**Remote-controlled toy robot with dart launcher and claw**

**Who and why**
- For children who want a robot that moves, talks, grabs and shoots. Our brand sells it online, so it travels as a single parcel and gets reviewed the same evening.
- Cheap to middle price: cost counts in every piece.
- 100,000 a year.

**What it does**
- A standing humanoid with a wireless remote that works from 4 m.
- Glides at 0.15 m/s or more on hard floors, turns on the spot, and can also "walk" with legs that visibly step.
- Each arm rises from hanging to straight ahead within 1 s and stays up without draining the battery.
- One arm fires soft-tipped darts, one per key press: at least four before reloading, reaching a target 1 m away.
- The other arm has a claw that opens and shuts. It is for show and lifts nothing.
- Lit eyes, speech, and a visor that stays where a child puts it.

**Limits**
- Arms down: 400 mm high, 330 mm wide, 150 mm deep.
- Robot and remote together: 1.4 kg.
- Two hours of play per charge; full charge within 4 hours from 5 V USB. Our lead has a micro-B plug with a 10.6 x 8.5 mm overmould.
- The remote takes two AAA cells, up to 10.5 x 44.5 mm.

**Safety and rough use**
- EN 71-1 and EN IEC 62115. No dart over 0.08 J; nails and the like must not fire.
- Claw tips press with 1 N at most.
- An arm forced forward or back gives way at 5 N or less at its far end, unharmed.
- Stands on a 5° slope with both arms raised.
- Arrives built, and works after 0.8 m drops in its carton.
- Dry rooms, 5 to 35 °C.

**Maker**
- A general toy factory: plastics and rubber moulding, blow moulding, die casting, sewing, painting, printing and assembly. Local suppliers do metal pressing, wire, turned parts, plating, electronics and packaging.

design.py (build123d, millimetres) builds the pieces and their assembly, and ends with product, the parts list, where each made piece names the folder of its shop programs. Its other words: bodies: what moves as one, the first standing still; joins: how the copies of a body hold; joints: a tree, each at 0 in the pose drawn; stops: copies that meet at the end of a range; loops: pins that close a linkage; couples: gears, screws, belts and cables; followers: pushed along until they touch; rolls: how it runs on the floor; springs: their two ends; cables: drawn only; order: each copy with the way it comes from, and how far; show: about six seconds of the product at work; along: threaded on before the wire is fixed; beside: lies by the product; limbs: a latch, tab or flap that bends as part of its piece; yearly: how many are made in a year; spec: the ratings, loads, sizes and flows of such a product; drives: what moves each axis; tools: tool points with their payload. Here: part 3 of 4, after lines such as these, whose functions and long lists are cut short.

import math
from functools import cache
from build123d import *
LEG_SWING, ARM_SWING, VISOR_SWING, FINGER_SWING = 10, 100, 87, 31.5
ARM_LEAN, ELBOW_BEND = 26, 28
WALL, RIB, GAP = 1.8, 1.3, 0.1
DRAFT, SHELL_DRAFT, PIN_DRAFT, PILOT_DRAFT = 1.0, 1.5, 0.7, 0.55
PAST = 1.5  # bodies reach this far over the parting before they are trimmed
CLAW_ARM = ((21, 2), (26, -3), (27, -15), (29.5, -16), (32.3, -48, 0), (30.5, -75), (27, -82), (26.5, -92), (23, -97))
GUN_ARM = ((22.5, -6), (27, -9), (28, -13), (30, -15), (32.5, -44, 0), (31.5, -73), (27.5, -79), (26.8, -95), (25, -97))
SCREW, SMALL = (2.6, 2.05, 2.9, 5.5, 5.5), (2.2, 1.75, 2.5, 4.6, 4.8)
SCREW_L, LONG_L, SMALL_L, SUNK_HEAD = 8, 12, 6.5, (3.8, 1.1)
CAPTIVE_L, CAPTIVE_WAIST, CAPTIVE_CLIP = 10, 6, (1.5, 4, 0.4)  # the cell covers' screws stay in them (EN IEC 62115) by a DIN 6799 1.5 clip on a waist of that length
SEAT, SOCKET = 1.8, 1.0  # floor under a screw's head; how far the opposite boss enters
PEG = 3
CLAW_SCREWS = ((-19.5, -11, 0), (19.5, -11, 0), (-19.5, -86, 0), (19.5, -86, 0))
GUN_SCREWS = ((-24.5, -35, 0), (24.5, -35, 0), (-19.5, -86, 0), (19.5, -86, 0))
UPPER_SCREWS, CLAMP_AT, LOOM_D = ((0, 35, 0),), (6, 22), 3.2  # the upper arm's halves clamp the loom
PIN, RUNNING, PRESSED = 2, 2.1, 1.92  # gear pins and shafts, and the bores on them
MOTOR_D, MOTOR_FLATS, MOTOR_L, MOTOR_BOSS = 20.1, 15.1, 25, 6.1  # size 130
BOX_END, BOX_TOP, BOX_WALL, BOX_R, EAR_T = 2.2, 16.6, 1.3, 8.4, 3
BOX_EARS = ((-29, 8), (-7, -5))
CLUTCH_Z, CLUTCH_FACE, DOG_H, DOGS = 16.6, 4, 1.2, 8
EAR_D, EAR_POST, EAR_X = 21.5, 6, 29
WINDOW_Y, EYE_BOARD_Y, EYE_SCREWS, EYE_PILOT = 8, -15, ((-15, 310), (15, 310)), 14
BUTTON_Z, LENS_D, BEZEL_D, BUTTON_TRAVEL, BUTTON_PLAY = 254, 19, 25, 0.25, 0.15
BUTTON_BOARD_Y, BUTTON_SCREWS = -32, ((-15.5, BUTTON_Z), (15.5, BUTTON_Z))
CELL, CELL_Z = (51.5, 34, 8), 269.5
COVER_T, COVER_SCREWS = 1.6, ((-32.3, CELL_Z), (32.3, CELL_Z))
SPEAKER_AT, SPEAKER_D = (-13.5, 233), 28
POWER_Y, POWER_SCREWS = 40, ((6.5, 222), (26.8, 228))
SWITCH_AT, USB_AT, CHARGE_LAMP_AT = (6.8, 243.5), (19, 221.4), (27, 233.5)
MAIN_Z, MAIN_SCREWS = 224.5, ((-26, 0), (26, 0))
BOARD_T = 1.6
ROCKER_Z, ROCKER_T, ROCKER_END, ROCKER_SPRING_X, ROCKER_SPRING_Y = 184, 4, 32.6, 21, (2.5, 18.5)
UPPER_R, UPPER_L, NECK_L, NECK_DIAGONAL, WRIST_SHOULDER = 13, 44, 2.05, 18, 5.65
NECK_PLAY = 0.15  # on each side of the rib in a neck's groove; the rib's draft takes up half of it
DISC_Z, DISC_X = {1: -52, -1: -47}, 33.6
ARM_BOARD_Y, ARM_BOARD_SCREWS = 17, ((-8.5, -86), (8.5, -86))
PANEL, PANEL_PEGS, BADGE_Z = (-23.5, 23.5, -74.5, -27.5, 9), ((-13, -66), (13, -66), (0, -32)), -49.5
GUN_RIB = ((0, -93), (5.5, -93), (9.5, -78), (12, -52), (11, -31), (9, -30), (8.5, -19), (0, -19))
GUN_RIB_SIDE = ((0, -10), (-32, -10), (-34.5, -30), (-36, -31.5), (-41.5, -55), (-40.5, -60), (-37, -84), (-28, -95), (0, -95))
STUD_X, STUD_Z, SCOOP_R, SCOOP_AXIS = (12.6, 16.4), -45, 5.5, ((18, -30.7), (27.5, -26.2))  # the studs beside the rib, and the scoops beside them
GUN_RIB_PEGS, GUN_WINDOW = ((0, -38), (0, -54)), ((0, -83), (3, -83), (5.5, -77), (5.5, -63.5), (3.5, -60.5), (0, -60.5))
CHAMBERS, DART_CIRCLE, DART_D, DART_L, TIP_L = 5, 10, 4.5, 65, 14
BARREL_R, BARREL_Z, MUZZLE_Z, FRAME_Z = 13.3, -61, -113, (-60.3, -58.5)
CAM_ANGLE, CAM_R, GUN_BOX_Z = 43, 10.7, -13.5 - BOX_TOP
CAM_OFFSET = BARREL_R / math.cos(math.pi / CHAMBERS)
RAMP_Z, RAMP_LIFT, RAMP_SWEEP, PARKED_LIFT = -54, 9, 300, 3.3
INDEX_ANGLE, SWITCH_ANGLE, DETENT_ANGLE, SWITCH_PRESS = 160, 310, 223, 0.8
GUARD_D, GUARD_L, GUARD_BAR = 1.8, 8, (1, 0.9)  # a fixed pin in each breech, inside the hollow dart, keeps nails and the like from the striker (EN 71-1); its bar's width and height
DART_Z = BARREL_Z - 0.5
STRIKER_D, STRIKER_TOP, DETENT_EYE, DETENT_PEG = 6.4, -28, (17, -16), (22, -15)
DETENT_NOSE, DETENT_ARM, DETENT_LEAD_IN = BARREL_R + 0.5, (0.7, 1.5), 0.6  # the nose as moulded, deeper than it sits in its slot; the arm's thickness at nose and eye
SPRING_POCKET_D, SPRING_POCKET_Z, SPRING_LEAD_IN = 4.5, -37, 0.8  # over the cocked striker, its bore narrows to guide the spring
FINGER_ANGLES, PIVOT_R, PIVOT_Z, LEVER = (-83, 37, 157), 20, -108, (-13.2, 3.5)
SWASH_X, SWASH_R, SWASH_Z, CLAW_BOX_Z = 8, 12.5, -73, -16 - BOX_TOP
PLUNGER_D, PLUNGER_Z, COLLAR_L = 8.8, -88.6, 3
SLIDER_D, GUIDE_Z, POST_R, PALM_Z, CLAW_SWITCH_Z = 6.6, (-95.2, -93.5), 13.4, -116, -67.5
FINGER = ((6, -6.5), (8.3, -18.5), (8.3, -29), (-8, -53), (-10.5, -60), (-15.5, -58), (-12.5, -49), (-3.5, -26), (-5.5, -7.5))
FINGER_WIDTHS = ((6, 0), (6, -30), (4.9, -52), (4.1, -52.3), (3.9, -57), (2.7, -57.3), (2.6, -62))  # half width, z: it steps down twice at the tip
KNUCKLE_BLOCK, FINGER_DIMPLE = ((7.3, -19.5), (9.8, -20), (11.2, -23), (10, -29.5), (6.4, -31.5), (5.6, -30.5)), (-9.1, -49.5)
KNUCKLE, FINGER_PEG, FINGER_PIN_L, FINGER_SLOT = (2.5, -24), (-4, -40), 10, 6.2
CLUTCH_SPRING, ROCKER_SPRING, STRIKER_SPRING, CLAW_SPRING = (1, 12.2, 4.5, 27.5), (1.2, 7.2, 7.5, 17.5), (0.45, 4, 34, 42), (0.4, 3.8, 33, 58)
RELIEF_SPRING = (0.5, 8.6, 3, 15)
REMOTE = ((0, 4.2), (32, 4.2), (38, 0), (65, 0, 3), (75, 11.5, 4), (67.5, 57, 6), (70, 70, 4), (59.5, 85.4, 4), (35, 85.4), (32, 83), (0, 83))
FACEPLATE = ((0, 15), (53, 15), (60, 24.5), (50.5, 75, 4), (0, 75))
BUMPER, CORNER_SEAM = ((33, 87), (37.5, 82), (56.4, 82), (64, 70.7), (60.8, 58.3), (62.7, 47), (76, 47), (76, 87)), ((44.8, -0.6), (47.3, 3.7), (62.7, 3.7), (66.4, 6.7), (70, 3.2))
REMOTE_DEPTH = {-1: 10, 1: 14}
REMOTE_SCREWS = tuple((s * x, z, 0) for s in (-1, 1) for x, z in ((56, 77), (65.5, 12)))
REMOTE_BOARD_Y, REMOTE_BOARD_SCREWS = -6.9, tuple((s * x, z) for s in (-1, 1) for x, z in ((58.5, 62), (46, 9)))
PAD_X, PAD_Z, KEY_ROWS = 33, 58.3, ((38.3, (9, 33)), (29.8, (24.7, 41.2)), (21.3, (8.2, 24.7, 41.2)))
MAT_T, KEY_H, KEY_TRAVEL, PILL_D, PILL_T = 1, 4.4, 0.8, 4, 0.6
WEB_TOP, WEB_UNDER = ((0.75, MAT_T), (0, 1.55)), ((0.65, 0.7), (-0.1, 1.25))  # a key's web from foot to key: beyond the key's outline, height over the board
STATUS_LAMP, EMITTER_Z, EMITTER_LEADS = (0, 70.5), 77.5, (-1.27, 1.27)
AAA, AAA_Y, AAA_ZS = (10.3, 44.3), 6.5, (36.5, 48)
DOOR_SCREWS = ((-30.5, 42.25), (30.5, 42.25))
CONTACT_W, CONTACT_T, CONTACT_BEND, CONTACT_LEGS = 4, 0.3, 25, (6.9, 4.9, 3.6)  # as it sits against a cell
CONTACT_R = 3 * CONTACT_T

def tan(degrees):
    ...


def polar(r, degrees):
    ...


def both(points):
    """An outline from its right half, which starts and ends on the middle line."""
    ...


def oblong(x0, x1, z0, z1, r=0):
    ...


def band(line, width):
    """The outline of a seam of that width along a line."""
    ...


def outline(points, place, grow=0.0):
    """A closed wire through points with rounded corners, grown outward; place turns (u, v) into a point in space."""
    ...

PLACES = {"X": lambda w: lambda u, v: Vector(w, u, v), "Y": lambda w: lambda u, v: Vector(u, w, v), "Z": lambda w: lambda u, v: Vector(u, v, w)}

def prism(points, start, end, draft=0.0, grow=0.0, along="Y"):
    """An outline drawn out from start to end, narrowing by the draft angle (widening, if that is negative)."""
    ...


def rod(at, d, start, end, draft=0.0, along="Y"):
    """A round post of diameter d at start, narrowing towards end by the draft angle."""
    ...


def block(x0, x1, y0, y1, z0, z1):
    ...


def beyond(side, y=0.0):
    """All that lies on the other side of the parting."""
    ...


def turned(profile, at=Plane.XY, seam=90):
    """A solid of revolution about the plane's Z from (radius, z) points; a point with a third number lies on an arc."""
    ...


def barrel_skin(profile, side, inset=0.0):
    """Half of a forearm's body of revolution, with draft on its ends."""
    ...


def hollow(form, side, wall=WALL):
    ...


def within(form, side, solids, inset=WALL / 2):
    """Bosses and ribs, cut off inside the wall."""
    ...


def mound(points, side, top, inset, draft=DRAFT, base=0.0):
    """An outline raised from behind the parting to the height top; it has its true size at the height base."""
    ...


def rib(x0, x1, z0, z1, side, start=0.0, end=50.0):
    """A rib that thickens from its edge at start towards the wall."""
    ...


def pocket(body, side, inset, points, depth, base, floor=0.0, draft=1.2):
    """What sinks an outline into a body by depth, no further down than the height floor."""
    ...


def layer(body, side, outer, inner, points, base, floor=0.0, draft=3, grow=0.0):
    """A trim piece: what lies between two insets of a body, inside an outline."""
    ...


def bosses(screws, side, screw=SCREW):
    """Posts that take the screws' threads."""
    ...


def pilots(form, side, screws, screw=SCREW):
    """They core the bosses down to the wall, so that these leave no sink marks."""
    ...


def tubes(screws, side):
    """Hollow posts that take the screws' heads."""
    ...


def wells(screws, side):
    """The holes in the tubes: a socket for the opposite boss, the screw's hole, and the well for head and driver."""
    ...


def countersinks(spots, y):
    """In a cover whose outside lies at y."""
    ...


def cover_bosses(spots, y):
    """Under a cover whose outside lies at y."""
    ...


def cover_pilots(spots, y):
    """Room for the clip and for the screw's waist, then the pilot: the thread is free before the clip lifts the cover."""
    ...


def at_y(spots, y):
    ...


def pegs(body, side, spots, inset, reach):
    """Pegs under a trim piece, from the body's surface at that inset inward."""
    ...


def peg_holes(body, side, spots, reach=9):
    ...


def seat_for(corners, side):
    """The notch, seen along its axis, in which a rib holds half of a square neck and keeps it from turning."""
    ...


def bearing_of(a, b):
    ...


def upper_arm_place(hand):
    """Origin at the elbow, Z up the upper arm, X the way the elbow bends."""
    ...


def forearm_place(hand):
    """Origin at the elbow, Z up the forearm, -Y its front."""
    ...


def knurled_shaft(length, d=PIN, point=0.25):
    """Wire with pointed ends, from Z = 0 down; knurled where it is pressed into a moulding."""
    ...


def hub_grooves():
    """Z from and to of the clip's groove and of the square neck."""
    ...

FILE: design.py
def bent_plane():
    """In the upper arm: Z up the forearm."""
    return Plane(Rot(0, -ELBOW_BEND, 0))


def upper_form(side, inset):
    r = UPPER_R - inset
    tube = turned([(0, -r), (r * math.sqrt(0.5), -r * math.sqrt(0.5), 0), (r, 0), (r, UPPER_L - inset - 0.25), (0, UPPER_L - inset + 0.15)], seam=-90 * side)
    return tube.cut(turned([(0, inset - WRIST_SHOULDER - 0.15), (20, inset - WRIST_SHOULDER + 0.45), (20, -30), (0, -30)], bent_plane(), -90 * side))


def upper_bores():
    return [rod((0, 0), 8.5, UPPER_L - 4, UPPER_L + 6, along="Z"), bent_plane() * rod((0, 0), 8.5, -2, -12, along="Z")]


def upper_half(side):
    """Each end has a square neck and a flange, which the pod and the forearm close round."""
    diamond = [polar(NECK_DIAGONAL / 2, a) for a in (0, 90, 180, 270)]
    with BuildPart() as part:
        add(upper_form(side, 0))
        for plane, start, way in ((Plane.XY, UPPER_L, 1), (bent_plane(), -WRIST_SHOULDER, -1)):
            z = start + way * NECK_L
            add([plane * prism(diamond, start - way, z + way * 0.8, along="Z"), turned([(0, z - way * 0.25), (10.5, z + way * 0.1), (10.5, z + way * 1.4), (0, z + way * 1.75)], plane, -90 * side)])
        add([upper_form(side, WALL), *upper_bores(), beyond(side)], mode=Mode.SUBTRACT)
        clamp = rib(2, UPPER_R - WALL / 2, CLAMP_AT[1] - RIB / 2, CLAMP_AT[1] + RIB / 2, side).cut(rod((CLAMP_AT[0], 0), LOOM_D, 0, UPPER_L, along="Z"))
        add(within(upper_form, side, (tubes if side > 0 else bosses)(UPPER_SCREWS, side) + [clamp]))
        add(wells(UPPER_SCREWS, side) if side > 0 else pilots(upper_form, side, UPPER_SCREWS), mode=Mode.SUBTRACT)
    return part.part


def make_upper_arm_front():
    return upper_half(-1)


def make_upper_arm_back():
    return upper_half(1)


# ================================================================ forearms: origin at the elbow, Z up, -Y the front
def claw_skin(side, inset):
    return barrel_skin(CLAW_ARM, side, inset)


def gun_skin(side, inset):
    return barrel_skin(GUN_ARM, side, inset)


def disc_pads(hand, side, inset):
    profile = [(0, 24), (14 - inset, 24), (11.3 - inset, DISC_X - inset - 0.3), (0, DISC_X - inset)]
    return [turned(profile, Plane((0, 0, DISC_Z[hand]), x_dir=(0, 1, 0), z_dir=(way, 0, 0)), 90 + 90 * side) for way in (-1, 1)]


def collar_blocks(profile, side):
    """In front, behind and on both seams."""
    return turned(profile, seam=-90 * side) & mound(oblong(-4, 4, -20, 0), side, 40, 0).fuse(mound(oblong(-40, 40, -20, 0), side, 4, 0))


@cache
def claw_form(side, inset):
    body = claw_skin(side, inset).fuse(*disc_pads(1, side, inset))
    if not inset:  # blocks on the collar, and the trapezoid on the cuff
        body = body.fuse(collar_blocks([(0, -6), (26, -6), (28.9, -9.5), (29.2, -17), (0, -17)], side), claw_skin(side, -0.6) & mound(both([(0, -91.5), (11, -91.5), (6.5, -84), (0, -84)]), side, 40, 0, base=27))
    return body.cut(pocket(claw_skin, side, inset, oblong(*PANEL), 1.5, 26, 8)) if side < 0 else body


@cache
def gun_form(side, inset):
    body = gun_skin(side, inset).fuse(*disc_pads(-1, side, inset))
    if not inset:
        body = body.fuse(collar_blocks([(0, -8.3), (25, -8.3), (28.6, -9.3), (29.6, -16), (0, -16)], side))
    if side > 0:
        return body
    for s in (-1, 1):
        start, end = (Vector(s * x, y, STUD_Z) for x, y in SCOOP_AXIS)
        scoop = Plane(start, x_dir=(0, 0, 1), z_dir=end - start) * rod((0, 0), 2 * (SCOOP_R + inset), -10, 14, along="Z")
        body = body.cut(scoop & prism(oblong(s * (STUD_X[1] - 0.5 - inset), s * 40, -60, -30), -10, -45, -DRAFT))
        if not inset:
            lug = prism([(-24, STUD_Z - 5.5), (-37.5, STUD_Z - 4.5, 4.2), (-37.5, STUD_Z + 4.5, 4.2), (-24, STUD_Z + 5.5)], -22, 22, along="X")
            body = body.fuse(lug & mound(oblong(s * STUD_X[0], s * STUD_X[1], -55, -35), side, 45, 0, 2, 33))
    return body


def elbow_opening():
    """The claw arm's top closes round the leaning upper arm, as its second seat."""
    lean, r = (forearm_place(1).inverse() * upper_arm_place(1) * Pos(0, 0, 1)).position, UPPER_R + 0.1
    reach = r / math.cos(math.radians(ELBOW_BEND)) + (CLAW_ARM[0][1] + 0.3) * tan(ELBOW_BEND)
    return Rot(0, 0, bearing_of((0, 0), (lean.X, lean.Y))) * prism(oblong(-r, reach, -r, r, r - 0.1), -2, 5, along="Z")


def forearm_notches(hand, side):
    holes = [rod((0, 0), 35 if hand > 0 else 47, -93, -100, along="Z"), *(rod((0, DISC_Z[hand]), PEG + 0.1, way * 28, way * 36, along="X") for way in (-1, 1))]
    return [*holes, elbow_opening() if hand > 0 else prism(seat_for(elbow_neck(hand), side), -4, -9, along="Z")]


def elbow_neck(hand):
    """Corners of the upper arm's lower neck, in the forearm."""
    place = forearm_place(hand).inverse() * upper_arm_place(hand) * bent_plane().location
    return [tuple((place * Pos(*polar(NECK_DIAGONAL / 2 + 0.15, a), 0)).position)[:2] for a in (0, 90, 180, 270)]


def cam_at():
    return polar(CAM_OFFSET, CAM_ANGLE)


def striker_at():
    return polar(DART_CIRCLE, CAM_ANGLE - 360 / CHAMBERS)


def arm_gearbox_place(hand):
    return Pos(SWASH_X, 0, CLAW_BOX_Z) if hand > 0 else Pos(*cam_at(), GUN_BOX_Z)

def claw_switch_place():
    return Plane((SWASH_X - SWASH_R + SWITCH_PRESS - 5.9, 2.9, CLAW_SWITCH_Z), x_dir=(0, 0, -1), z_dir=(0, -1, 0)).location


def forearm_half(hand, side):
    form, body, screws = (claw_form, claw_skin, CLAW_SCREWS) if hand > 0 else (gun_form, gun_skin, GUN_SCREWS)
    heads, box = side == -hand, arm_gearbox_place(hand).position  # the claw arm is screwed from the front, the launcher from behind
    inner = (tubes if heads else bosses)(screws, side)
    holes = wells(screws, side) if heads else pilots(body, side, screws)
    if hand > 0:  # the bulkhead that seats the neck, and what holds the claw's guide down and keeps it from turning
        seat = rib(-30, 30, -WRIST_SHOULDER - NECK_L + NECK_PLAY, -WRIST_SHOULDER - NECK_PLAY, side, 0.3)
        inner += [seat if heads else seat.cut(*(rod((x, z), SCREW[4] + 2.7, -1, SOCKET + 0.2) for x, z, _ in screws[:2])), rib(-0.7, 0.7, -96, GUIDE_Z[1] + 1, side, 19.6), rib(-9, 9, GUIDE_Z[1] + 0.1, GUIDE_Z[1] + 1.3, side, 18.5)]
        inner += [] if heads else [rib(x - 2.1, x + 2.1, z, -WRIST_SHOULDER - NECK_L / 2, side, SOCKET + 0.4) for x, z, _ in screws[:2]]  # these tie the bosses to the bulkhead
        holes += [prism(seat_for(elbow_neck(hand), side), -4, -9, along="Z")]
    else:  # what holds the frame and the muzzle ring
        inner += [rib(-11, 1, z, z + RIB, side, 24) for z in (FRAME_Z[0] - RIB - 0.1, FRAME_Z[1] + 0.1)] + [rib(-5.7, -4.3, FRAME_Z[0] - 1, FRAME_Z[1] + 1, side, 26.2), rib(-7, 7, -93.3, -92.1, side, 22)]
    if side > 0:
        posts, board = [(box.X + x, box.Z + z, box.Y + EAR_T) for x, z in BOX_EARS], at_y(ARM_BOARD_SCREWS, ARM_BOARD_Y)
        inner += bosses(posts, side) + bosses(board, side, SMALL)
        holes += pilots(body, side, posts) + pilots(body, side, board, SMALL)
        if hand > 0:
            x, y, z = claw_switch_place().position  # the cam switch stands on an angle rib, with two pegs
            inner += [rib(x - 1, x + 1, z - 4.4, z + 4.4, side, y).fuse(rib(x - 7, x, z - 3.8, z - 2.7, side, y + 0.5), *(rod((x, z + k), 1.85, -2, y + 1) for k in (-3.25, 3.25)))]
    else:
        holes += peg_holes(body, side, PANEL_PEGS if hand > 0 else GUN_RIB_PEGS, 6)
    with BuildPart() as part:
        add(hollow(form, side))
        add(within(form, side, inner))
        add(forearm_notches(hand, side), mode=Mode.SUBTRACT)
        add(holes, mode=Mode.SUBTRACT)
    return part.part


def make_claw_arm_front():
    return forearm_half(1, -1)


def make_claw_arm_back():
    return forearm_half(1, 1)


def make_launcher_front():
    return forearm_half(-1, -1)


def make_launcher_back():
    return forearm_half(-1, 1)


def make_elbow_disc():
    with BuildPart() as part:
        add(turned([(0, -3.2), (PEG / 2 - 0.3, -3.2), (PEG / 2, -2.8), (PEG / 2, 0.02), (10.6, 0.02), (10.5, 1), (8.8, 3.2), (7.2, 3.2), (6.8, 2.5), (1.8, 2.7), (1.5, 3.15), (0, 3.2)]))
    return part.part


def badge_plane():
    return Plane((0, -38, BADGE_Z), z_dir=(0, -1, 0))


def badge_boss(inset):
    return turned([(0, -14), (18.5 - inset * 1.1, -14), (10.6 - inset * 0.6, -inset), (0, -inset)], badge_plane(), 37)


def make_claw_panel():
    with BuildPart() as part:
        add(layer(claw_skin, -1, -0.05, 1.5 - GAP, oblong(*PANEL), 26, 9, PIN_DRAFT, -0.65))
        add(badge_boss(0).cut(claw_skin(-1, 0.7)))
        add([badge_boss(1.6), rod((0, BADGE_Z), PEG + 0.1, -30, -40)], mode=Mode.SUBTRACT)
        add(pegs(claw_skin, -1, PANEL_PEGS, 0.7, 4))
    return part.part


def make_badge():
    with BuildPart() as part:
        add(turned([(0, -3), (PEG / 2 - 0.3, -3), (PEG / 2, -2.6), (PEG / 2, 0.02), (9.8, 0.02), (9.6, 1.4), (7.6, 1.4), (7.4, 0.95), (6.4, 0.95), (6.2, 1.5), (0, 1.9)]))
    return part.part


def gun_rib_form(side, inset):
    return prism(both(GUN_RIB), -24, -45, 8, 1.1 - inset) & prism(GUN_RIB_SIDE, -20, 20, 0, -inset, "X")


def make_launcher_rib():
    with BuildPart() as part:
        add(gun_rib_form(-1, 0).cut(gun_rib_form(-1, 1.5)).cut(gun_skin(-1, -GAP)))
        add([rod(spot, PEG - 0.1, -27.5, -45, -PIN_DRAFT) & gun_rib_form(-1, 0.7) for spot in GUN_RIB_PEGS])
        add(prism(both(GUN_WINDOW), -33, -45), mode=Mode.SUBTRACT)
    return part.part


def make_rib_window():
    with BuildPart() as part:
        add((gun_rib_form(-1, 0.5) & prism(both(GUN_WINDOW), -30, -45, 0, -0.05)).cut(gun_rib_form(-1, 1.9)))
    return part.part


# ================================================================ launcher
def make_muzzle_ring():
    with BuildPart() as part:
        add(turned([(24.35, -93.4), (24.3, -95), (23.3, -95), (23.2, -100), (22.4, -107, 0), (20.6, MUZZLE_Z), (18.6, MUZZLE_Z), (18.6, MUZZLE_Z + 1.6), (19.7, MUZZLE_Z + 1.6), (20.9, -106.5, 0), (21.5, -100), (21.6, -93.4)]))
    return part.part


def chamber_spots():
    return [polar(DART_CIRCLE, CAM_ANGLE + 360 * k / CHAMBERS) for k in range(CHAMBERS)]


def chambers():
    """Each is narrowest at the breech, where it guides the dart's tail."""
    return [rod(spot, DART_D + 0.16, BARREL_Z + 0.1, MUZZLE_Z, -0.6, "Z") for spot in chamber_spots()]


def guards():
    """Each bar lies along the way that the barrel turns, and stops the dart's tail."""
    (wide, high), r = GUARD_BAR, GUARD_D / 2
    pin = turned([(0, DART_Z + high / 2), (r, DART_Z + high / 2), (r - 0.08, DART_Z - GUARD_L + 0.8), (r - 0.5, DART_Z - GUARD_L), (0, DART_Z - GUARD_L)])
    guard = pin.fuse(block(-wide / 2, wide / 2, -DART_D / 2 - 0.7, DART_D / 2 + 0.7, DART_Z, DART_Z + high))
    return [Rot(0, 0, CAM_ANGLE + 360 * k / CHAMBERS) * Pos(DART_CIRCLE, 0, 0) * guard for k in range(CHAMBERS)]


def make_barrel():
    """Five lobes with a chamber each; the slots between them are the wheel that the cam's pin steps."""
    pitch, floor, lobes = 360 / CHAMBERS, MUZZLE_Z + 3.4, []
    for k in range(CHAMBERS):
        slot = lambda r, off, turn=CAM_ANGLE + pitch * (k + 0.5): tuple(Vector(r, off).rotate(Axis.Z, turn))[:2]
        lobes += [(*polar(BARREL_R + 0.55, CAM_ANGLE + pitch * k + way * 12), 3) for way in (-1, 1)] + [(*slot(BARREL_R, -1.35), 0.6), slot(5.2, -1.35), slot(5.2, 1.35), (*slot(BARREL_R, 1.35), 0.6)]
    with BuildPart() as part:
        add(prism(lobes, BARREL_Z, floor - 0.5, -PIN_DRAFT, -0.05, "Z"))
        add(turned([(0, floor), (19.5, floor), (19.4, floor - 1.6), (18.35, floor - 1.6), (18.3, MUZZLE_Z - 1), (17.3, MUZZLE_Z - 2.2), (16.4, MUZZLE_Z - 2.2), (16.2, floor - 1.6), (0, floor - 1.6)]))
        add(turned([(0, floor - 0.3), (8.5, floor - 0.3), (5, BARREL_Z - 7), (0, BARREL_Z - 7)]))  # the slots grow shallower below the pin's reach
        add([*chambers(), rod((0, 0), 6.3, BARREL_Z + 0.1, floor, 0.6, "Z")], mode=Mode.SUBTRACT)
        add(guards())
    return part.part


def make_dart_shaft():
    with BuildPart() as part:
        Cylinder(DART_D / 2, DART_L - TIP_L + 4, align=(Align.CENTER, Align.CENTER, Align.MAX))
        Cylinder(DART_D / 2 - 1, 2 * DART_L, mode=Mode.SUBTRACT)
    return part.part


def make_dart_tip():
    """From the dart's tail at Z = 0; three soft ribs hold the dart in the chamber's mouth with about 2 N."""
    top, end = TIP_L - DART_L, -DART_L
    with BuildPart() as part:
        add(turned([(DART_D / 2 + 0.02, top + 3), (2.7, top + 3), (2.75, top), (3.5, top), (3.6, end + 2), (4.2, end + 1.6), (4.2, end), (2.7, end), (2.3, end + 2), (2.2, top - 5.5), (0, top - 5.5), (0, top - 4), (DART_D / 2 + 0.02, top - 4)]))
        add([Rot(0, 0, a) * prism([(2.5, top - 0.2), (3, top - 0.2), (3, top + 2.2), (2.5, top + 2.9)], -0.35, 0.35) for a in (0, 120, 240)])
    return part.part


def lug_bearing():
    return bearing_of(cam_at(), striker_at())


def make_launcher_cam():
    """One turn steps the barrel, draws the striker back and drops it; the flat frees the switch at rest."""
    low, inner, pitch = FRAME_Z[0] + 0.5, CAM_R - 2.3, RAMP_LIFT * 360 / RAMP_SWEEP
    start = lug_bearing() + PARKED_LIFT / pitch * 360 - 7
    above = Face(Wire.make_polygon([(inner - 1, 0, 0), (CAM_R + 1, 0, 0), (CAM_R + 1, 0, RAMP_LIFT + 0.5), (inner - 1, 0, RAMP_LIFT + 0.5)]))
    ramp = Solid.sweep(above, Wire([Edge.make_helix(pitch, RAMP_LIFT, CAM_R, lefthand=True)]), is_frenet=True)
    land = Solid.revolve(above, 360 - RAMP_SWEEP + 0.5, Axis.Z)
    with BuildPart() as part:
        add(turned([(0, low), (CAM_R, low), (CAM_R - 0.18, RAMP_Z + RAMP_LIFT - 0.1), (inner + 0.15, RAMP_Z + RAMP_LIFT - 0.1), (inner, low + 1.7), (2.9, low + 1.7), (2.7, RAMP_Z + 8), (0, RAMP_Z + 8)], seam=start + 30))
        for cutter in (ramp, Rot(0, 0, -0.5) * land):
            add(Pos(0, 0, RAMP_Z) * Rot(0, 0, start) * cutter, mode=Mode.SUBTRACT)
        add(rod(polar(BARREL_R * math.tan(math.pi / CHAMBERS), INDEX_ANGLE), 2.05, low + 0.5, BARREL_Z - 4, along="Z"))
        add(Rot(0, 0, SWITCH_ANGLE) * prism(oblong(CAM_R - SWITCH_PRESS + 0.06, 20, -9, 9), low - 1, -30, -PIN_DRAFT, along="Z"), mode=Mode.SUBTRACT)
        add(turned([(0, low + 1.2), (PRESSED / 2, low + 1.2), (PRESSED / 2, low + 7.2), (1.3, low + 7.6), (1.4, RAMP_Z + 9), (0, RAMP_Z + 9)]), mode=Mode.SUBTRACT)
    return part.part


def make_striker():
    """As fired; X points at the cam. Its fork straddles the guard and strikes only the rim of the dart's tail."""
    r, foot, gap = STRIKER_D / 2, BARREL_Z + 1.5, GUARD_D / 2 + 0.2
    tip, across = foot - 4, Rot(0, 0, bearing_of((0, 0), striker_at()) - lug_bearing() - 180)
    fork = turned([(0, tip), (1.8, tip), (2.05, tip + 0.5), (2.1, foot + 0.5), (0, foot + 0.5)]) & prism(oblong(-3, 3, -0.9, 0.9), tip, foot + 1, -DRAFT, along="Z")
    with BuildPart() as part:
        add(across * fork.cut(prism(oblong(-gap, gap, -2, 2), DART_Z + GUARD_BAR[1] + 0.4, tip - 1, -DRAFT, along="Z")))
        add(turned([(0, foot), (r - 0.1, foot), (r, RAMP_Z), (r - 0.08, RAMP_Z + 7), (2.25, RAMP_Z + 7), (2.15, foot + 1.8), (0, foot + 1.8)]))
        add(prism(oblong(2.4, math.dist(cam_at(), striker_at()) - CAM_R + 1.8, -1, 1), RAMP_Z, RAMP_Z + 3.5, DRAFT, along="Z"))
    return part.part


def gun_switch_place():
    return Pos(*cam_at(), FRAME_Z[1]) * Rot(0, 0, SWITCH_ANGLE + 90) * Pos(1.5, -(CAM_R - SWITCH_PRESS + 5.9), 0)


def detent_place():
    """Origin on the barrel's axis, X towards the slot that the detent sits in."""
    return Pos(0, 0, FRAME_Z[0] - 3.2) * Rot(0, 0, DETENT_ANGLE)


def striker_way():
    """The striker's bore in the frame, the spring's pocket over it, and the slot for its lug."""
    slot = prism(oblong(0, 7, -1.25, 1.25), FRAME_Z[0] - 1, RAMP_Z + RAMP_LIFT + 4, PIN_DRAFT, 0.15, "Z")
    mouth = rod(striker_at(), SPRING_POCKET_D + 2 * SPRING_LEAD_IN, SPRING_POCKET_Z, SPRING_POCKET_Z + 2 * SPRING_LEAD_IN, 45, "Z")
    seat = rod(striker_at(), SPRING_POCKET_D, SPRING_POCKET_Z, STRIKER_TOP, 0.6, "Z")
    return [rod(striker_at(), STRIKER_D + 0.64, FRAME_Z[0] - 1, SPRING_POCKET_Z, 0.6, "Z").fuse(mouth, seat), Pos(*striker_at(), 0) * Rot(0, 0, lug_bearing() + 180) * slot]


def make_launcher_frame():
    low, high = FRAME_Z
    cx, cy = cam_at()
    eye, peg = ((detent_place() * Pos(*spot, 0)).position for spot in (DETENT_EYE, DETENT_PEG))
    with BuildPart() as part:
        add(rod((0, 0), 59, low, high, DRAFT, "Z"))
        add([rod(striker_at(), STRIKER_D + 3.3, high - 0.5, SPRING_POCKET_Z + 1.5, PIN_DRAFT, "Z"), rod((0, 0), 6, low + 0.5, BARREL_Z - 5, PIN_DRAFT, "Z"), rod((0, 0), 8.6, low + 0.5, BARREL_Z + 0.15, along="Z")])
        add(rod(striker_at(), SPRING_POCKET_D + 2 * RIB, SPRING_POCKET_Z, STRIKER_TOP + 1.5, PIN_DRAFT, "Z"))
        add([rod((eye.X, eye.Y), SMALL[3], low - 1.2, high + 3, along="Z"), rod((peg.X, peg.Y), 2, low + 0.5, low - 3.2, along="Z")])
        add([gun_switch_place() * rod((x, 0), 1.85, -0.5, 4.5, along="Z") for x in (-3.25, 3.25)])
        add([*striker_way(), rod((eye.X, eye.Y), SMALL[1], low - 1.4, high + 4, PIN_DRAFT, "Z"), rod((0, 0), 3.2, high + 1, BARREL_Z - 6, PIN_DRAFT, "Z")], mode=Mode.SUBTRACT)
        add([rod((cx, cy), 2 * CAM_R + 1, low - 1, high + 1, along="Z"), block(cx - CAM_R - 0.4, 40, cy + 1.5, 40, low - 1, high + 1), *(block(-5.85, -4.15, s * 26, s * 31, low - 1, high + 1) for s in (-1, 1))], mode=Mode.SUBTRACT)
        add(rod((-19, 12), 7, low - 1, high + 1, along="Z"), mode=Mode.SUBTRACT)  # for the lamp's wires
    return part.part


def make_detent():
    """A tapered springy arm whose nose presses into a slot of the barrel; the barrel goes in over the nose's chamfer."""
    nose, (tip, root), (ex, ey), (px, py) = DETENT_NOSE, DETENT_ARM, DETENT_EYE, DETENT_PEG
    with BuildPart() as part:
        with BuildSketch():
            Polygon((nose + 1.7, 0.5), (nose + 1.7 - tip, 0.5), (ex - root / 2, ey), (ex + root / 2, ey), align=None)
            Polygon((ex, ey - 2.4), (px + 2.2, py - 2.2), (px + 2.2, py + 2.2), (ex, ey + 2.4), align=None)
            with Locations(DETENT_EYE):
                Circle(2.9)
                Circle(SMALL[2] / 2, mode=Mode.SUBTRACT)
            with Locations(DETENT_PEG):
                Circle(1.05, mode=Mode.SUBTRACT)
        extrude(amount=2)
        add(Pos(nose, 0, 0) * turned([(0, 0), (2 - DETENT_LEAD_IN, 0), (2, DETENT_LEAD_IN), (2, 2), (0, 2)]))
    return part.part


# ================================================================ claw
def swash_slope():
    return LEVER[1] / SWASH_X


def make_claw_cam():
    """Its slanted face pushes the slider down by twice the levers' rise; the flat frees the switch when the claw is shut."""
    top = CLAW_BOX_Z - MOTOR_L - 3.7
    under = lambda lift: Plane((0, 0, SWASH_Z + lift), x_dir=(0, 1, 0), z_dir=(swash_slope(), 0, 1)) * block(-30, 30, -30, 30, -30, 0)
    with BuildPart() as part:
        add(rod((0, 0), 2 * SWASH_R, top, top - 22, PIN_DRAFT, "Z").cut(under(0)))
        add(rod((0, 0), 2 * SWASH_R - 4.2, top + 1, top - 22, PIN_DRAFT, "Z").cut(under(2)), mode=Mode.SUBTRACT)
        add(rod((0, 0), 5.2, top + 9, SWASH_Z - 3, -PIN_DRAFT, "Z").cut(under(1)))
        add([Rot(0, 0, 180) * block(SWASH_R - SWITCH_PRESS, 20, -9, 9, -90, -50), rod((0, 0), PRESSED, top + 10, SWASH_Z + 3, along="Z")], mode=Mode.SUBTRACT)
    return part.part


def slider_sizes():
    """Z of its top, which is the centre of the plunger's tip, of the middle of its groove, and of the top of its spring, with the claw shut."""
    tip = SWASH_Z + LEVER[1] - SLIDER_D / 2 * math.hypot(1, swash_slope()) - 0.01
    return tip, PIVOT_Z + LEVER[1], tip - 1.5


def make_slider():
    (tip, groove, seat), r = slider_sizes(), SLIDER_D / 2
    with BuildPart() as part:
        add(turned([(0, tip), (r - 0.3, tip), (r, tip - 0.3), (r, groove + 2.05), (4, groove + 2.05), (4, groove - 2.05), (9, groove - 2.2), (9, groove - 3.8), (2.35, groove - 4), (2.02, seat), (0, seat)], seam=0))
    return part.part


def make_plunger():
    """Caps the slider and follows the cam."""
    tip, r = slider_sizes()[0], SLIDER_D / 2
    dome = lambda a: (r * math.sin(math.radians(a)), tip + r * math.cos(math.radians(a)))
    with BuildPart() as part:
        add(turned([dome(0), (*dome(30), 0), dome(60), (PLUNGER_D / 2, tip + 0.7), (PLUNGER_D / 2, PLUNGER_Z), (r + 0.25, PLUNGER_Z), (r + 0.08, tip), (0, tip)], seam=0))
    return part.part


def collar_z():
    return slider_sizes()[1] + 2.05


def make_claw_collar():
    """The groove's upper flank: it opens the fingers, and lifts against the relief spring when a hand squeezes them."""
    r = SLIDER_D / 2 + 0.12
    with BuildPart() as part:
        add(turned([(r, 0), (7.5, 0), (9, 0.35), (9, 1.4), (PLUNGER_D / 2, 1.7), (PLUNGER_D / 2 - 0.05, COLLAR_L), (r, COLLAR_L)]))
    return part.part


def post_spots():
    return [polar(POST_R, a + 60) for a in FINGER_ANGLES]


def make_claw_guide():
    """Lies inside the cuff; guides the plunger and carries wrist and palm on three posts."""
    low, high = GUIDE_Z
    with BuildPart() as part:
        add(rod((0, 0), 43.6, low, high, DRAFT, "Z"))
        add([rod((0, 0), PLUNGER_D + 3.4, high - 0.5, high + 11.7, PIN_DRAFT, "Z"), *(rod(spot, SMALL[3], PIVOT_Z, low + 0.5, -PIN_DRAFT, "Z") for spot in post_spots())])
        add([rod((0, 0), PLUNGER_D + 0.2, high + 11.8, low - 1, -PIN_DRAFT, "Z"), *(rod(spot, SMALL[1], PIVOT_Z - 0.2, low - 1, PIN_DRAFT, "Z") for spot in post_spots())], mode=Mode.SUBTRACT)
        add([*(block(-0.9, 0.9, s * 19.4, s * 25, low - 1, high + 1) for s in (-1, 1)), *(rod(polar(12, a), 7, low - 1, high + 1, along="Z") for a in FINGER_ANGLES)], mode=Mode.SUBTRACT)  # keys; windows for the light
    return part.part


def wrist_profile(way, inset):
    """The bowl above (1) or below (-1) the fingers' pins."""
    if way > 0:
        return [(0, PIVOT_Z - inset), (19.3 - inset, PIVOT_Z - inset), (19 - inset, -97.7 - inset), (0, -97.7 - inset)]
    return [(0, PIVOT_Z + inset), (19.3 - inset, PIVOT_Z + inset), (19.2 - inset, PIVOT_Z - 1), (17.3 - inset, PIVOT_Z - 3.5 + inset / 2), (12.5 - inset / 2, PALM_Z - 0.2 + inset * 0.6), (9.6, PALM_Z - 1.6 + inset), (0, PALM_Z - 1.6 + inset)]


def finger_slots(way):
    return [Rot(0, 0, a) * prism(oblong(11, 30, -2.45, 2.45), PIVOT_Z - way, PIVOT_Z + way * FINGER_SLOT, PIN_DRAFT, 0.05, "Z") for a in FINGER_ANGLES]


def pin_seats():
    return [Rot(0, 0, a) * rod((PIVOT_R, PIVOT_Z), PIN + 0.15, -7, 7) for a in FINGER_ANGLES]


def wrist_half(way):
    cheek = [(14, PIVOT_Z), (PIVOT_R + 5.3, PIVOT_Z), (PIVOT_R + 5.2, PIVOT_Z + way * 5.3, 5), (14, PIVOT_Z + way * 5.3)]
    with BuildPart() as part:
        add(turned(wrist_profile(way, 0), seam=10))
        add([Rot(0, 0, a) * (prism(cheek, -6, 6) & prism(oblong(10, 30, -5.4, 5.4), PIVOT_Z - way, PIVOT_Z + way * 7, DRAFT, along="Z")) for a in FINGER_ANGLES])
        add([turned(wrist_profile(way, 1.6), seam=10), *finger_slots(way), *pin_seats()], mode=Mode.SUBTRACT)
        if way > 0:
            add([rod((0, 0), PLUNGER_D + 0.8, -90, -101, along="Z"), *(rod(spot, SMALL[3] + 0.4, -90, -101, along="Z") for spot in post_spots())], mode=Mode.SUBTRACT)
        else:
            add([rod(spot, SMALL[4] + 2.3, PIVOT_Z, PIVOT_Z - 12, -DRAFT, "Z") & turned(wrist_profile(way, 0.5), seam=10) for spot in post_spots()] + [rod((0, 0), 2.8, PALM_Z - 0.5, PALM_Z + 5, 2, "Z")])
            add([rod(spot, SMALL[2], PIVOT_Z + 1, PIVOT_Z - 3, along="Z").fuse(rod(spot, SMALL[4], PIVOT_Z - SEAT, PIVOT_Z - 12, -DRAFT, "Z")) for spot in post_spots()], mode=Mode.SUBTRACT)
    return part.part


def make_wrist():
    return wrist_half(1)


def make_palm():
    return wrist_half(-1)


def finger_form(side, inset):
    """Origin on the pin, X away from the forearm's axis."""
    widths = FINGER_WIDTHS if not inset else (*FINGER_WIDTHS[:2], (4.9, -50.5), (2.6, -62))
    body = mound(FINGER, side, 7, inset, 6) & prism([(-side * 9, 0), *((side * y, z) for y, z in widths), (-side * 9, -62)], -30, 30, 0, -inset, "X")
    if inset:
        return body
    chamfered = prism(FINGER, -side * 2, side * 4, 0, 0.5).fuse(prism(FINGER, side * 4, side * 6.2, 33, -0.2))
    return (body & chamfered).fuse(mound(KNUCKLE_BLOCK, side, 3.5, 0, 6))


def finger_half(side):
    with BuildPart() as part:
        add(hollow(finger_form, side, 1.3))
        add([rod(KNUCKLE, 9.4, side * 4.5, side * 7, 8), rod(KNUCKLE, SMALL[4] + 2.2 if side < 0 else SMALL[3], 0, side * 5.5, -DRAFT)])
        add(rod(FINGER_DIMPLE, 2.2, side * 4.6, side * 7), mode=Mode.SUBTRACT)
        if side > 0:
            teeth_edge = [(-15.6 - 2.2 * math.sin(k * math.pi / 22) + 1.1 * (k % 2), -27 - 1.5 * k) for k in range(19)]
            blade = [(-4.2, -18.5), (-9, -19.5), (-13, -23), *teeth_edge, (-13.2, -53), (-11.6, -49), (-2.8, -26.5)]
            heel = [tuple(Vector(x, -FINGER_SLOT).rotate(Axis.Z, -FINGER_SWING))[:2] for x in (-7, -1.4)]  # lands on the palm when the finger is pried open
            tongue = [(4.4, 4.4, 4.3), (-1, 4.4), (-3.5, 5.7), (-5.5, 5.7), (LEVER[0] + 3, LEVER[1] + 0.9), (LEVER[0], LEVER[1]), (LEVER[0] + 2.2, LEVER[1] - 1.7), *heel, (-4.4, -7.7), (4.4, -7.2)]
            cover = prism(FINGER, 0, -4, 0, GAP)
            for points, half in ((blade, 1.15), (tongue, 2.2)):
                add(prism(points, -half, half).cut(cover))
            add(rod(LEVER, 4, -2.2, 2.2))
            add([rod((0, 0), PIN - 0.02, -3, 3), rod(KNUCKLE, SMALL[1], -1, 5.3), rod(KNUCKLE, SMALL[4], 6.4, 8, -DRAFT)], mode=Mode.SUBTRACT)
            add(rod(FINGER_PEG, 2, -2, 5))  # locates the cover
        else:
            add(rod(FINGER_PEG, 4.2, 0, -5, -DRAFT))
            add([rod(KNUCKLE, SMALL[2], 1, -3), rod(KNUCKLE, SMALL[4], -SEAT, -8, -DRAFT), rod(FINGER_PEG, 2.1, 1, -3.5)], mode=Mode.SUBTRACT)
    return part.part


def make_finger_pin():
    return knurled_shaft(FINGER_PIN_L)


def make_finger():
    return finger_half(1)


def make_finger_cover():
    return finger_half(-1)


# ================================================================ remote, standing on its lower edge with its keys to -Y
def door_outline():
    return oblong(-34.5, 34.5, AAA_ZS[0] - 7.6, AAA_ZS[1] + 7.6, 3)


@cache
def remote_form(side, inset):
    top, edge = REMOTE_DEPTH[side] - inset, 3 - inset * 0.6
    levels = ((-PAST - inset / 4, 0.05), (top - edge, -0.15), (top, -0.15 - edge))
    body = Solid.make_loft([outline(both(REMOTE), PLACES["Y"](side * y), grow - inset) for y, grow in levels], ruled=True)
    if side < 0:
        return body
    back, half = REMOTE_DEPTH[1], AAA[1] / 2 + 3.4
    bay = prism(oblong(-half, half, AAA_ZS[0] - 5.5, AAA_ZS[1] + 5.5, 2), AAA_Y - AAA[0] / 2 - inset * 0.8, back + 1, -DRAFT, inset * 0.8)
    return body.cut(bay, prism(door_outline(), back - COVER_T - inset * 0.8, back + 1.5, -DRAFT, 0.15 + inset * 0.8))


def emitter_notch():
    return rod((0, 0), 5, 79, 90, along="Z")


def make_remote_front():
    face, board = -REMOTE_DEPTH[-1], at_y(REMOTE_BOARD_SCREWS, REMOTE_BOARD_Y)
    with BuildPart() as part:
        add(hollow(remote_form, -1))
        add(within(remote_form, -1, bosses(REMOTE_SCREWS, -1)))
        add([rod((x, z), 4, y, face + 1, -DRAFT).fuse(rod((x, z), 2.3, y - 0.5, y + 3.5)) for x, z, y in board])  # the board's posts
        add(prism(oblong(-59, 59, 11.3, 14.2, 1.2), face + 0.5, face - 1, 15))  # the ledge under the keys
        for s in (-1, 1):
            add((Pos(0, -0.8, 0) * remote_form(-1, 0.1) & prism([(s * x, z) for x, z in BUMPER], -5, face - 2, 10, 0.9)).cut(remote_form(-1, WALL / 2)))
            add(prism(band([(s * x, z) for x, z in CORNER_SEAM], 0.7), -1, face - 1, -DRAFT).cut(remote_form(-1, 0.4)), mode=Mode.SUBTRACT)
        add([emitter_notch(), prism(both(FACEPLATE), face - 2, face + WALL + 0.05, 0, GAP), *pilots(remote_form, -1, REMOTE_SCREWS)], mode=Mode.SUBTRACT)
        add([rod((s * x, z), d, face - 1, face + 0.5) for s in (-1, 1) for x, z, d in ((55, 77, 1.6), (56.8, 73.8, 1.6), (53.6, 71.6, 2.4))], mode=Mode.SUBTRACT)
    return part.part


def contact_places():
    """X along the strip from the board's back, Z towards the cell."""
    return [Plane((s * (AAA[1] / 2 + contact_reach()), REMOTE_BOARD_Y + BOARD_T, z), x_dir=(0, 1, 0), z_dir=(-s, 0, 0)).location for z in AAA_ZS for s in (-1, 1)]


def make_remote_back():
    under = REMOTE_BOARD_Y + BOARD_T
    with BuildPart() as part:
        add(hollow(remote_form, 1))
        props = [rod(spot, 4.8, under, 20, -DRAFT) for spot in REMOTE_BOARD_SCREWS] + [rod((x, z), 3, under, 20, -DRAFT) for x in (-40, -14, 14, 40) for z in (23, 62)]  # they clamp the board and bear the keys
        add(within(remote_form, 1, tubes(REMOTE_SCREWS, 1) + props))
        add(cover_bosses(DOOR_SCREWS, REMOTE_DEPTH[1]))
        add([emitter_notch(), *wells(REMOTE_SCREWS, 1), *cover_pilots(DOOR_SCREWS, REMOTE_DEPTH[1]), *(rod(spot, 2.5, under - 0.2, under + 14, PIN_DRAFT) for spot in REMOTE_BOARD_SCREWS)], mode=Mode.SUBTRACT)
        add([block(s * (AAA[1] / 2 - 0.3), s * (AAA[1] / 2 + 2.8), -2, 3, z - 2.4, z + 2.4) for z in AAA_ZS for s in (-1, 1)], mode=Mode.SUBTRACT)  # for the contacts
    return part.part


def make_remote_door():
    top = REMOTE_DEPTH[1]
    with BuildPart() as part:
        add(prism(door_outline(), top - COVER_T, top, DRAFT))
        add([prism(oblong(-20, 20, z - 0.6, z + 0.6), top - COVER_T + 0.3, AAA_Y + AAA[0] / 2 + 0.3) for z in AAA_ZS])  # hold the cells down
        add(countersinks(DOOR_SCREWS, top), mode=Mode.SUBTRACT)
    return part.part


def key_outlines():
    """The 27 keys: two pads of five, demo and program, stop, and three rows."""
    arrow, turn = [(-6.3, 6.9), (6.3, 6.9), (12.6, 12.6, 1), (11.4, 14.3), (-11.4, 14.3), (-12.6, 12.6, 1)], [(7.7, -4.8), (13.6, -10, 1), (16.8, -7), (16.8, 7), (13.6, 10, 1), (7.7, 4.8)]
    pad = [oblong(-5.5, 5.5, -4.8, 4.8, 1), *([(x, s * z, *r) for x, z, *r in arrow] for s in (-1, 1)), *([(s * x, z, *r) for x, z, *r in turn] for s in (-1, 1))]
    keys = [[(x + s * PAD_X, z + PAD_Z, *r) for x, z, *r in key] for s in (-1, 1) for key in pad]
    keys += [both([(0, 59.2), (9.8, 59.2), (12, 62.5, 1), (8.4, 66.8), (0, 66.8)]), both([(0, 47.6, 2), (9.8, 51.5), (9.8, 55.5), (8.2, 57.2), (0, 57.2)]), both([(0, 26.7), (6, 26.7), (9.8, 31, 1), (8.2, 32.9), (0, 32.9)])]
    return keys + [oblong(s * x - 7.1, s * x + 7.1, z - 3.1, z + 3.1, 1) for z, xs in KEY_ROWS for x in xs for s in (-1, 1)]


def key_centres():
    return [tuple(round((min(p[k] for p in key) + max(p[k] for p in key)) / 2, 1) for k in (0, 1)) for key in key_outlines()]


def round_key(key, levels):
    """A solid through a key's outline, grown by so much at each height over the board."""
    return Solid.make_loft([outline(key, PLACES["Y"](REMOTE_BOARD_Y - high), grow) for grow, high in levels], ruled=True)


def make_faceplate():
    """Its bars hold the mat down between the keys; the holes are chamfered behind to clear the webs."""
    inner, (foot, _), (_, top) = -REMOTE_DEPTH[-1] + WALL, *WEB_TOP
    with BuildPart() as part:
        add([prism(both(FACEPLATE), inner + 0.2, inner - 1.4, DRAFT), prism(both(FACEPLATE), inner, REMOTE_BOARD_Y, DRAFT, 1.8)])
        add(prism(both(FACEPLATE), REMOTE_BOARD_Y - MAT_T, 0, 0, -0.5), mode=Mode.SUBTRACT)
        add([rod(STATUS_LAMP, 2.6, -12, 0), *(round_key(key, ((foot + 0.1, MAT_T - 0.05), (0.25, top + 0.1), (0.25, KEY_H))) for key in key_outlines())], mode=Mode.SUBTRACT)
    return part.part


def pill_places():
    return [Plane((x, REMOTE_BOARD_Y - KEY_TRAVEL, z), z_dir=(0, -1, 0)).location for x, z in key_centres()]


def make_key_pill():
    with BuildPart() as part:
        Cylinder(PILL_D / 2, PILL_T, align=(Align.CENTER, Align.CENTER, Align.MIN))
    return part.part


def make_key_mat():
    """Each key stands on a thin sloping web, which snaps through and lets its moulded-in carbon pill down onto the board's two pads."""
    y = REMOTE_BOARD_Y
    with BuildPart() as part:
        add(prism(both(FACEPLATE), y, y - MAT_T, 0, -0.7))
        add([round_key(key, (*WEB_TOP, (-0.1, KEY_H))) for key in key_outlines()])
        add([rod(STATUS_LAMP, 4.5, y + 1, y - 2), *(round_key(key, ((WEB_UNDER[0][0], -0.1), *WEB_UNDER)) for key in key_outlines())], mode=Mode.SUBTRACT)
        add([block(-70, 70, y + 1, y - 0.3, z - 0.5, z + 0.5) for z in {z for _, z in key_centres()}], mode=Mode.SUBTRACT)  # they vent the keys
        add([place * rod((0, 0), PILL_D, 0, PILL_T, along="Z") for place in pill_places()], mode=Mode.SUBTRACT)
    return part.part


def contact_line():
    """The contact's underside, from its tag to its tip."""
    a, b, c = CONTACT_LEGS
    (dx, dz), (ex, ez) = polar(b, CONTACT_BEND), polar(c, -CONTACT_BEND)
    return [(-1.5, 0), (a, 0), (a + dx, dz), (a + dx + ex, dz + ez)]


def contact_reach():
    """From the contact's underside to its crest."""
    return contact_line()[2][1] + CONTACT_T - (CONTACT_R + CONTACT_T / 2) * (1 / math.cos(math.radians(CONTACT_BEND)) - 1)


def make_cell_contact():
    with BuildPart() as part:
        with BuildSketch(Plane.XZ):
            with BuildLine():
                FilletPolyline(*[(x, z + CONTACT_T / 2) for x, z in contact_line()], radius=CONTACT_R + CONTACT_T / 2)
                offset(amount=CONTACT_T / 2, kind=Kind.INTERSECTION)
            make_face()
        extrude(amount=CONTACT_W / 2, both=True)
        add([block(-3, 0, s * 0.6, s * 3, -1, 1) for s in (-1, 1)], mode=Mode.SUBTRACT)  # its tag stands in the board
    return part.part


# ================================================================ bare boards, each with its parts on +Z
def switch_pins():
    return [(SWITCH_AT[0] + k, SWITCH_AT[1]) for k in (-4.7, 0, 4.7)]

def emitter_pins():
    return [(x, EMITTER_Z - 3) for x in EMITTER_LEADS]


def contact_pins():
    return [(s * round(AAA[1] / 2 + contact_reach() - CONTACT_T / 2, 2), z) for z in AAA_ZS for s in (-1, 1)]


BOARDS = {  # outline and holes (x, y, d)
    "main": (both([(0, -21), (24, -21), (32, -13), (32, 13), (24, 21), (0, 21)]), [(*spot, SMALL[2]) for spot in MAIN_SCREWS]),
    "power": ([(-x, z) for x, z in ((-2, 218.5), (27, 218.5), (30.5, 226), (30.5, 247.5), (-2, 247.5))], [(-x, z, SMALL[2]) for x, z in POWER_SCREWS] + [(-x, z, 1.6) for x, z in switch_pins()]),
    "button": (oblong(-19, 19, -11.5, 11.5), [(x, z - BUTTON_Z, SMALL[2]) for x, z in BUTTON_SCREWS]),
    "eye": (both([(0, 306), (19, 306), (19, 321), (13, 329), (0, 329)]), [(*spot, SMALL[2]) for spot in EYE_SCREWS]),
    "arm": (oblong(-12, 12, -91, -78), [(*spot, SMALL[2]) for spot in ARM_BOARD_SCREWS]),
    "remote": (both([(0, 6.8), (52, 6.8), (62, 22), (62.5, 66), (50, 76), (0, 76)]), [(*spot, 2.5) for spot in REMOTE_BOARD_SCREWS] + [(*spot, 0.9) for spot in emitter_pins()] + [(*spot, 1.4) for spot in contact_pins()]),
}


def bare_board(name):
    edge, holes = BOARDS[name]
    with BuildPart() as part:
        add(prism(edge, 0, BOARD_T, along="Z"))
        add([rod((x, y), d, -1, 3, along="Z") for x, y, d in holes], mode=Mode.SUBTRACT)
    return part.part


def make_main_board():
    return bare_board("main")


def make_power_board():
    return bare_board("power")


def make_button_board():
    return bare_board("button")


def make_eye_board():
    return bare_board("eye")


def make_arm_board():
    return bare_board("arm")


def make_remote_board():
    return bare_board("remote")


# ================================================================ springs, as tubes of their fitted length
def spring_lengths():
    return {"clutch": CLUTCH_Z - hub_grooves()[0][1], "rocker": ROCKER_SPRING_Y[1] - ROCKER_SPRING_Y[0], "striker": STRIKER_TOP - (BARREL_Z + 3.3 + PARKED_LIFT), "claw": slider_sizes()[2] - PALM_Z,
            "relief": PLUNGER_Z - collar_z() - COLLAR_L}


def coil(sizes, length):
    with BuildPart() as part:
        with BuildSketch():
            Circle(sizes[1] / 2)
            Circle(sizes[1] / 2 - sizes[0], mode=Mode.SUBTRACT)
        extrude(amount=length)
    return part.part


def make_clutch_spring():
    return coil(CLUTCH_SPRING, spring_lengths()["clutch"])


def make_rocker_spring():
    return coil(ROCKER_SPRING, spring_lengths()["rocker"])


def make_striker_spring():
    return coil(STRIKER_SPRING, spring_lengths()["striker"])


def make_relief_spring():
    return coil(RELIEF_SPRING, spring_lengths()["relief"])


def make_claw_spring():
    return coil(CLAW_SPRING, spring_lengths()["claw"])


# ================================================================ bought parts
def tapping_screw(d, length):
    head, high = 0.95 * d, 0.83 * d
    with BuildPart() as part:
        add(turned([(0, -length), (0.1 * d, -length), (d / 2, 0.8 * d - length), (d / 2, 0), (head, 0), (head, 0.5 * high), (0.67 * head, high), (0, high)]))
        add([block(-w, w, -h, h, 0.4 * high, 5) for w, h in ((0.45 * d, 0.3), (0.3, 0.45 * d))], mode=Mode.SUBTRACT)
    return part.part


def make_cover_screw():
    r, head, high, waist = SMALL[0] / 2, SUNK_HEAD[0] / 2, SUNK_HEAD[1], CAPTIVE_CLIP[0] / 2
    with BuildPart() as part:
        add(turned([(0, -CAPTIVE_L), (0.6, -CAPTIVE_L), (r, 0.7 - CAPTIVE_L), (r, -CAPTIVE_WAIST), (waist, -CAPTIVE_WAIST), (waist, waist - r - high), (head, head - r - high), (head, 0), (0, 0)]))
        add([block(-w, w, -h, h, -0.8, 1) for w, h in ((0.95, 0.25), (0.25, 0.95))], mode=Mode.SUBTRACT)
    return part.part


def dowel(d, length):
    with BuildPart() as part:
        Cylinder(d / 2, length, align=(Align.CENTER, Align.CENTER, Align.MIN))
        chamfer(part.edges().filter_by(GeomType.CIRCLE), d / 10)
    return part.part


def e_clip(groove, outside, thick):
    with BuildPart() as part:
        with BuildSketch():
            Circle(outside / 2)
            Circle(groove / 2, mode=Mode.SUBTRACT)
            Polygon((0, -0.44 * groove), (outside, -0.44 * groove), (outside, 0.44 * groove), (0, 0.44 * groove), align=None, mode=Mode.SUBTRACT)
        extrude(amount=thick)
    return part.part


def make_friction_ring():
    with BuildPart() as part:
        Cylinder(6, 2)
        Cylinder(EAR_POST / 2, 2, mode=Mode.SUBTRACT)
    return part.part


def make_motor():
    top = Align.CENTER, Align.CENTER, Align.MAX
    with BuildPart() as part:
        for start, length, less in ((0, MOTOR_L - 5, 0), (5 - MOTOR_L, 5, 1)):  # can and end cap
            with BuildSketch(Plane.XY.offset(start)):
                Circle((MOTOR_D - less) / 2)
                Rectangle(MOTOR_D + 1, MOTOR_FLATS - less, mode=Mode.INTERSECT)
            extrude(amount=-length)
        fillet(part.faces().sort_by(Axis.Z)[-1].edges(), 0.9)
        Cylinder(MOTOR_BOSS / 2, 1.6, align=(Align.CENTER, Align.CENTER, Align.MIN))
        Cylinder(PIN / 2 + 0.02, 5.2, mode=Mode.SUBTRACT)
        with Locations((0, 0, -MOTOR_L)):
            Cylinder(MOTOR_BOSS / 2, 1.5, align=top)
            with Locations((-6.6, 0), (6.6, 0)):
                Box(0.4, 2, 3, align=top)  # terminals
        add([rod((0, 0), 4.5, -MOTOR_L - 1.7, -MOTOR_L - 3.1, along="Z"), rod((0, -MOTOR_L - 2.4), 0.5, -6.6, 6.6, along="X")])  # the capacitor across them
    return part.part


def make_motor_shaft():
    with BuildPart() as part:
        add(rod((0, 0), PIN, -2.5, 9, along="Z"))
        chamfer(part.edges().group_by(Axis.Z)[-1], 0.2)
    return part.part


def make_cell():
    """Pouch cell 803450 with its protection board at +X."""
    with BuildPart() as part:
        add(block(-CELL[0] / 2, CELL[0] / 2 - 4.5, -CELL[1] / 2, CELL[1] / 2, 0, CELL[2]))
        fillet(part.edges().filter_by(Axis.X), 2.4)
        add(block(CELL[0] / 2 - 5, CELL[0] / 2, 0.75 - CELL[1] / 2, CELL[1] / 2 - 0.75, 2.2, 5.8))
    return part.part


def make_cell_pad():
    with BuildPart() as part:
        Box(26, 26, 1.5, align=(Align.CENTER, Align.CENTER, Align.MIN))
    return part.part


def make_speaker():
    r = SPEAKER_D / 2
    with BuildPart() as part:
        add(turned([(0, -1.3), (4.8, -2), (r - 2, -0.6), (r - 2, 0), (r, 0), (r, -1.1), (r - 2.3, -1.1), (11, -3.1), (6.75, -3.1), (6.75, -5), (0, -5)]))
        add(block(-2.6, 2.6, -10.6, -7.2, -3.8, -3))  # terminals
    return part.part


def make_power_switch():
    with BuildPart() as part:
        add([block(-6.35, 6.35, -3.45, 3.45, 0, 8), *(block(x - 0.6, x + 0.6, -0.2, 0.2, -3.2, 1) for x in (-4.7, 0, 4.7))])
        add(block(-4.1, 4.1, -1.6, 1.6, 7, 9), mode=Mode.SUBTRACT)
    return part.part


def make_power_lever():
    with BuildPart() as part:
        add(block(-4, 0, -1.5, 1.5, 7.05, 12))
    return part.part


def make_tact_switch():
    with BuildPart() as part:
        add([block(-3, 3, -3, 3, 0, 3.5), *(block(-4.5, 4.5, y - 0.35, y + 0.35, 0, 0.3) for y in (-2.25, 2.25))])
        add(rod((0, 0), 3.7, 2.2, 4, along="Z"), mode=Mode.SUBTRACT)
    return part.part


def make_tact_button():
    with BuildPart() as part:
        add(rod((0, 0), 3.5, 2.7, 5, along="Z"))
    return part.part


def make_cam_switch():
    with BuildPart() as part:
        add(block(-6.4, 6.4, -1.5, 5, 0, 5.8))
        chamfer(part.edges().filter_by(Axis.Z), 0.4)
        add([block(x - 0.25, x + 0.25, -5, -1, 2.3, 3.5) for x in (-5.08, 0, 5.08)])
        add([rod((-1.5, 2.9), 1.7, 2.8, 6), *(rod((x, 0), 2, -1, 7, along="Z") for x in (-3.25, 3.25))], mode=Mode.SUBTRACT)
    return part.part


def make_cam_switch_plunger():
    with BuildPart() as part:
        add(rod((-1.5, 2.9), 1.6, 3.8, 5.9))
        fillet(part.edges().group_by(Axis.Y)[-1], 0.32)
    return part.part


def make_emitter():
    with BuildPart() as part:
        add([turned([(0, 0), (2.9, 0), (2.9, 1), (2.5, 1), (2.5, 6.1), (1.77, 7.87, 0), (0, 8.6)]), *(prism([(0.25, 0.5), (0.25, -3.25), (REMOTE_BOARD_Y + 0.2, -3.25), (REMOTE_BOARD_Y + 0.2, -2.75), (-0.25, -2.75), (-0.25, 0.5)], x - 0.25, x + 0.25, along="X") for x in EMITTER_LEADS)])
    return part.part


def make_aaa_cell():
    with BuildPart() as part:
        add(turned([(0, 0), (4.75, 0), (AAA[0] / 2, 0.5), (AAA[0] / 2, 42.6), (4.75, 43.1), (1.85, 43.1), (1.85, AAA[1]), (0, AAA[1])]))
    return part.part


# ================================================================ layout: where each copy stands, what it moves with, and in which order it goes in
PLACED, BODIES, JOINS, JOINTS, STOPS, LOOPS, COUPLES, FOLLOWERS, SPRINGS, LIMBS, DRIVES, WHEELS = {}, {"torso": []}, *([] for _ in range(10))
HANDS, HERE = {1: "left", -1: "right"}, Location()


def put(piece, place=HERE, body="torso"):
    PLACED.setdefault(piece, []).append(place)
    BODIES.setdefault(body, []).append(name := f"{piece}-{len(PLACED[piece])}")
    return name


def point(place, *p):
    return [round(v, 3) for v in (place * Pos(*p)).position]


def way(place, *v):
    return [round(a, 5) for a in (place * Pos(*v)).position - place.position]


def step(names, place, direction, travel):
    return {"put": [names] if isinstance(names, str) else list(names), "from": way(place, *direction), "travel": travel}


def first(*names):
    return {"put": list(names)}


def group(name, steps, place, direction, travel):
    return [{"group": name, "steps": steps}, step("@" + name, place, direction, travel)]


def joint(name, on, place, kind="hinge", axis=(0, 0, 1), moves=None, **more):
    JOINTS.append({"name": name, "type": kind, "on": on, "moves": moves or name, "at": point(place, 0, 0, 0), "axis": way(place, *axis), **more})
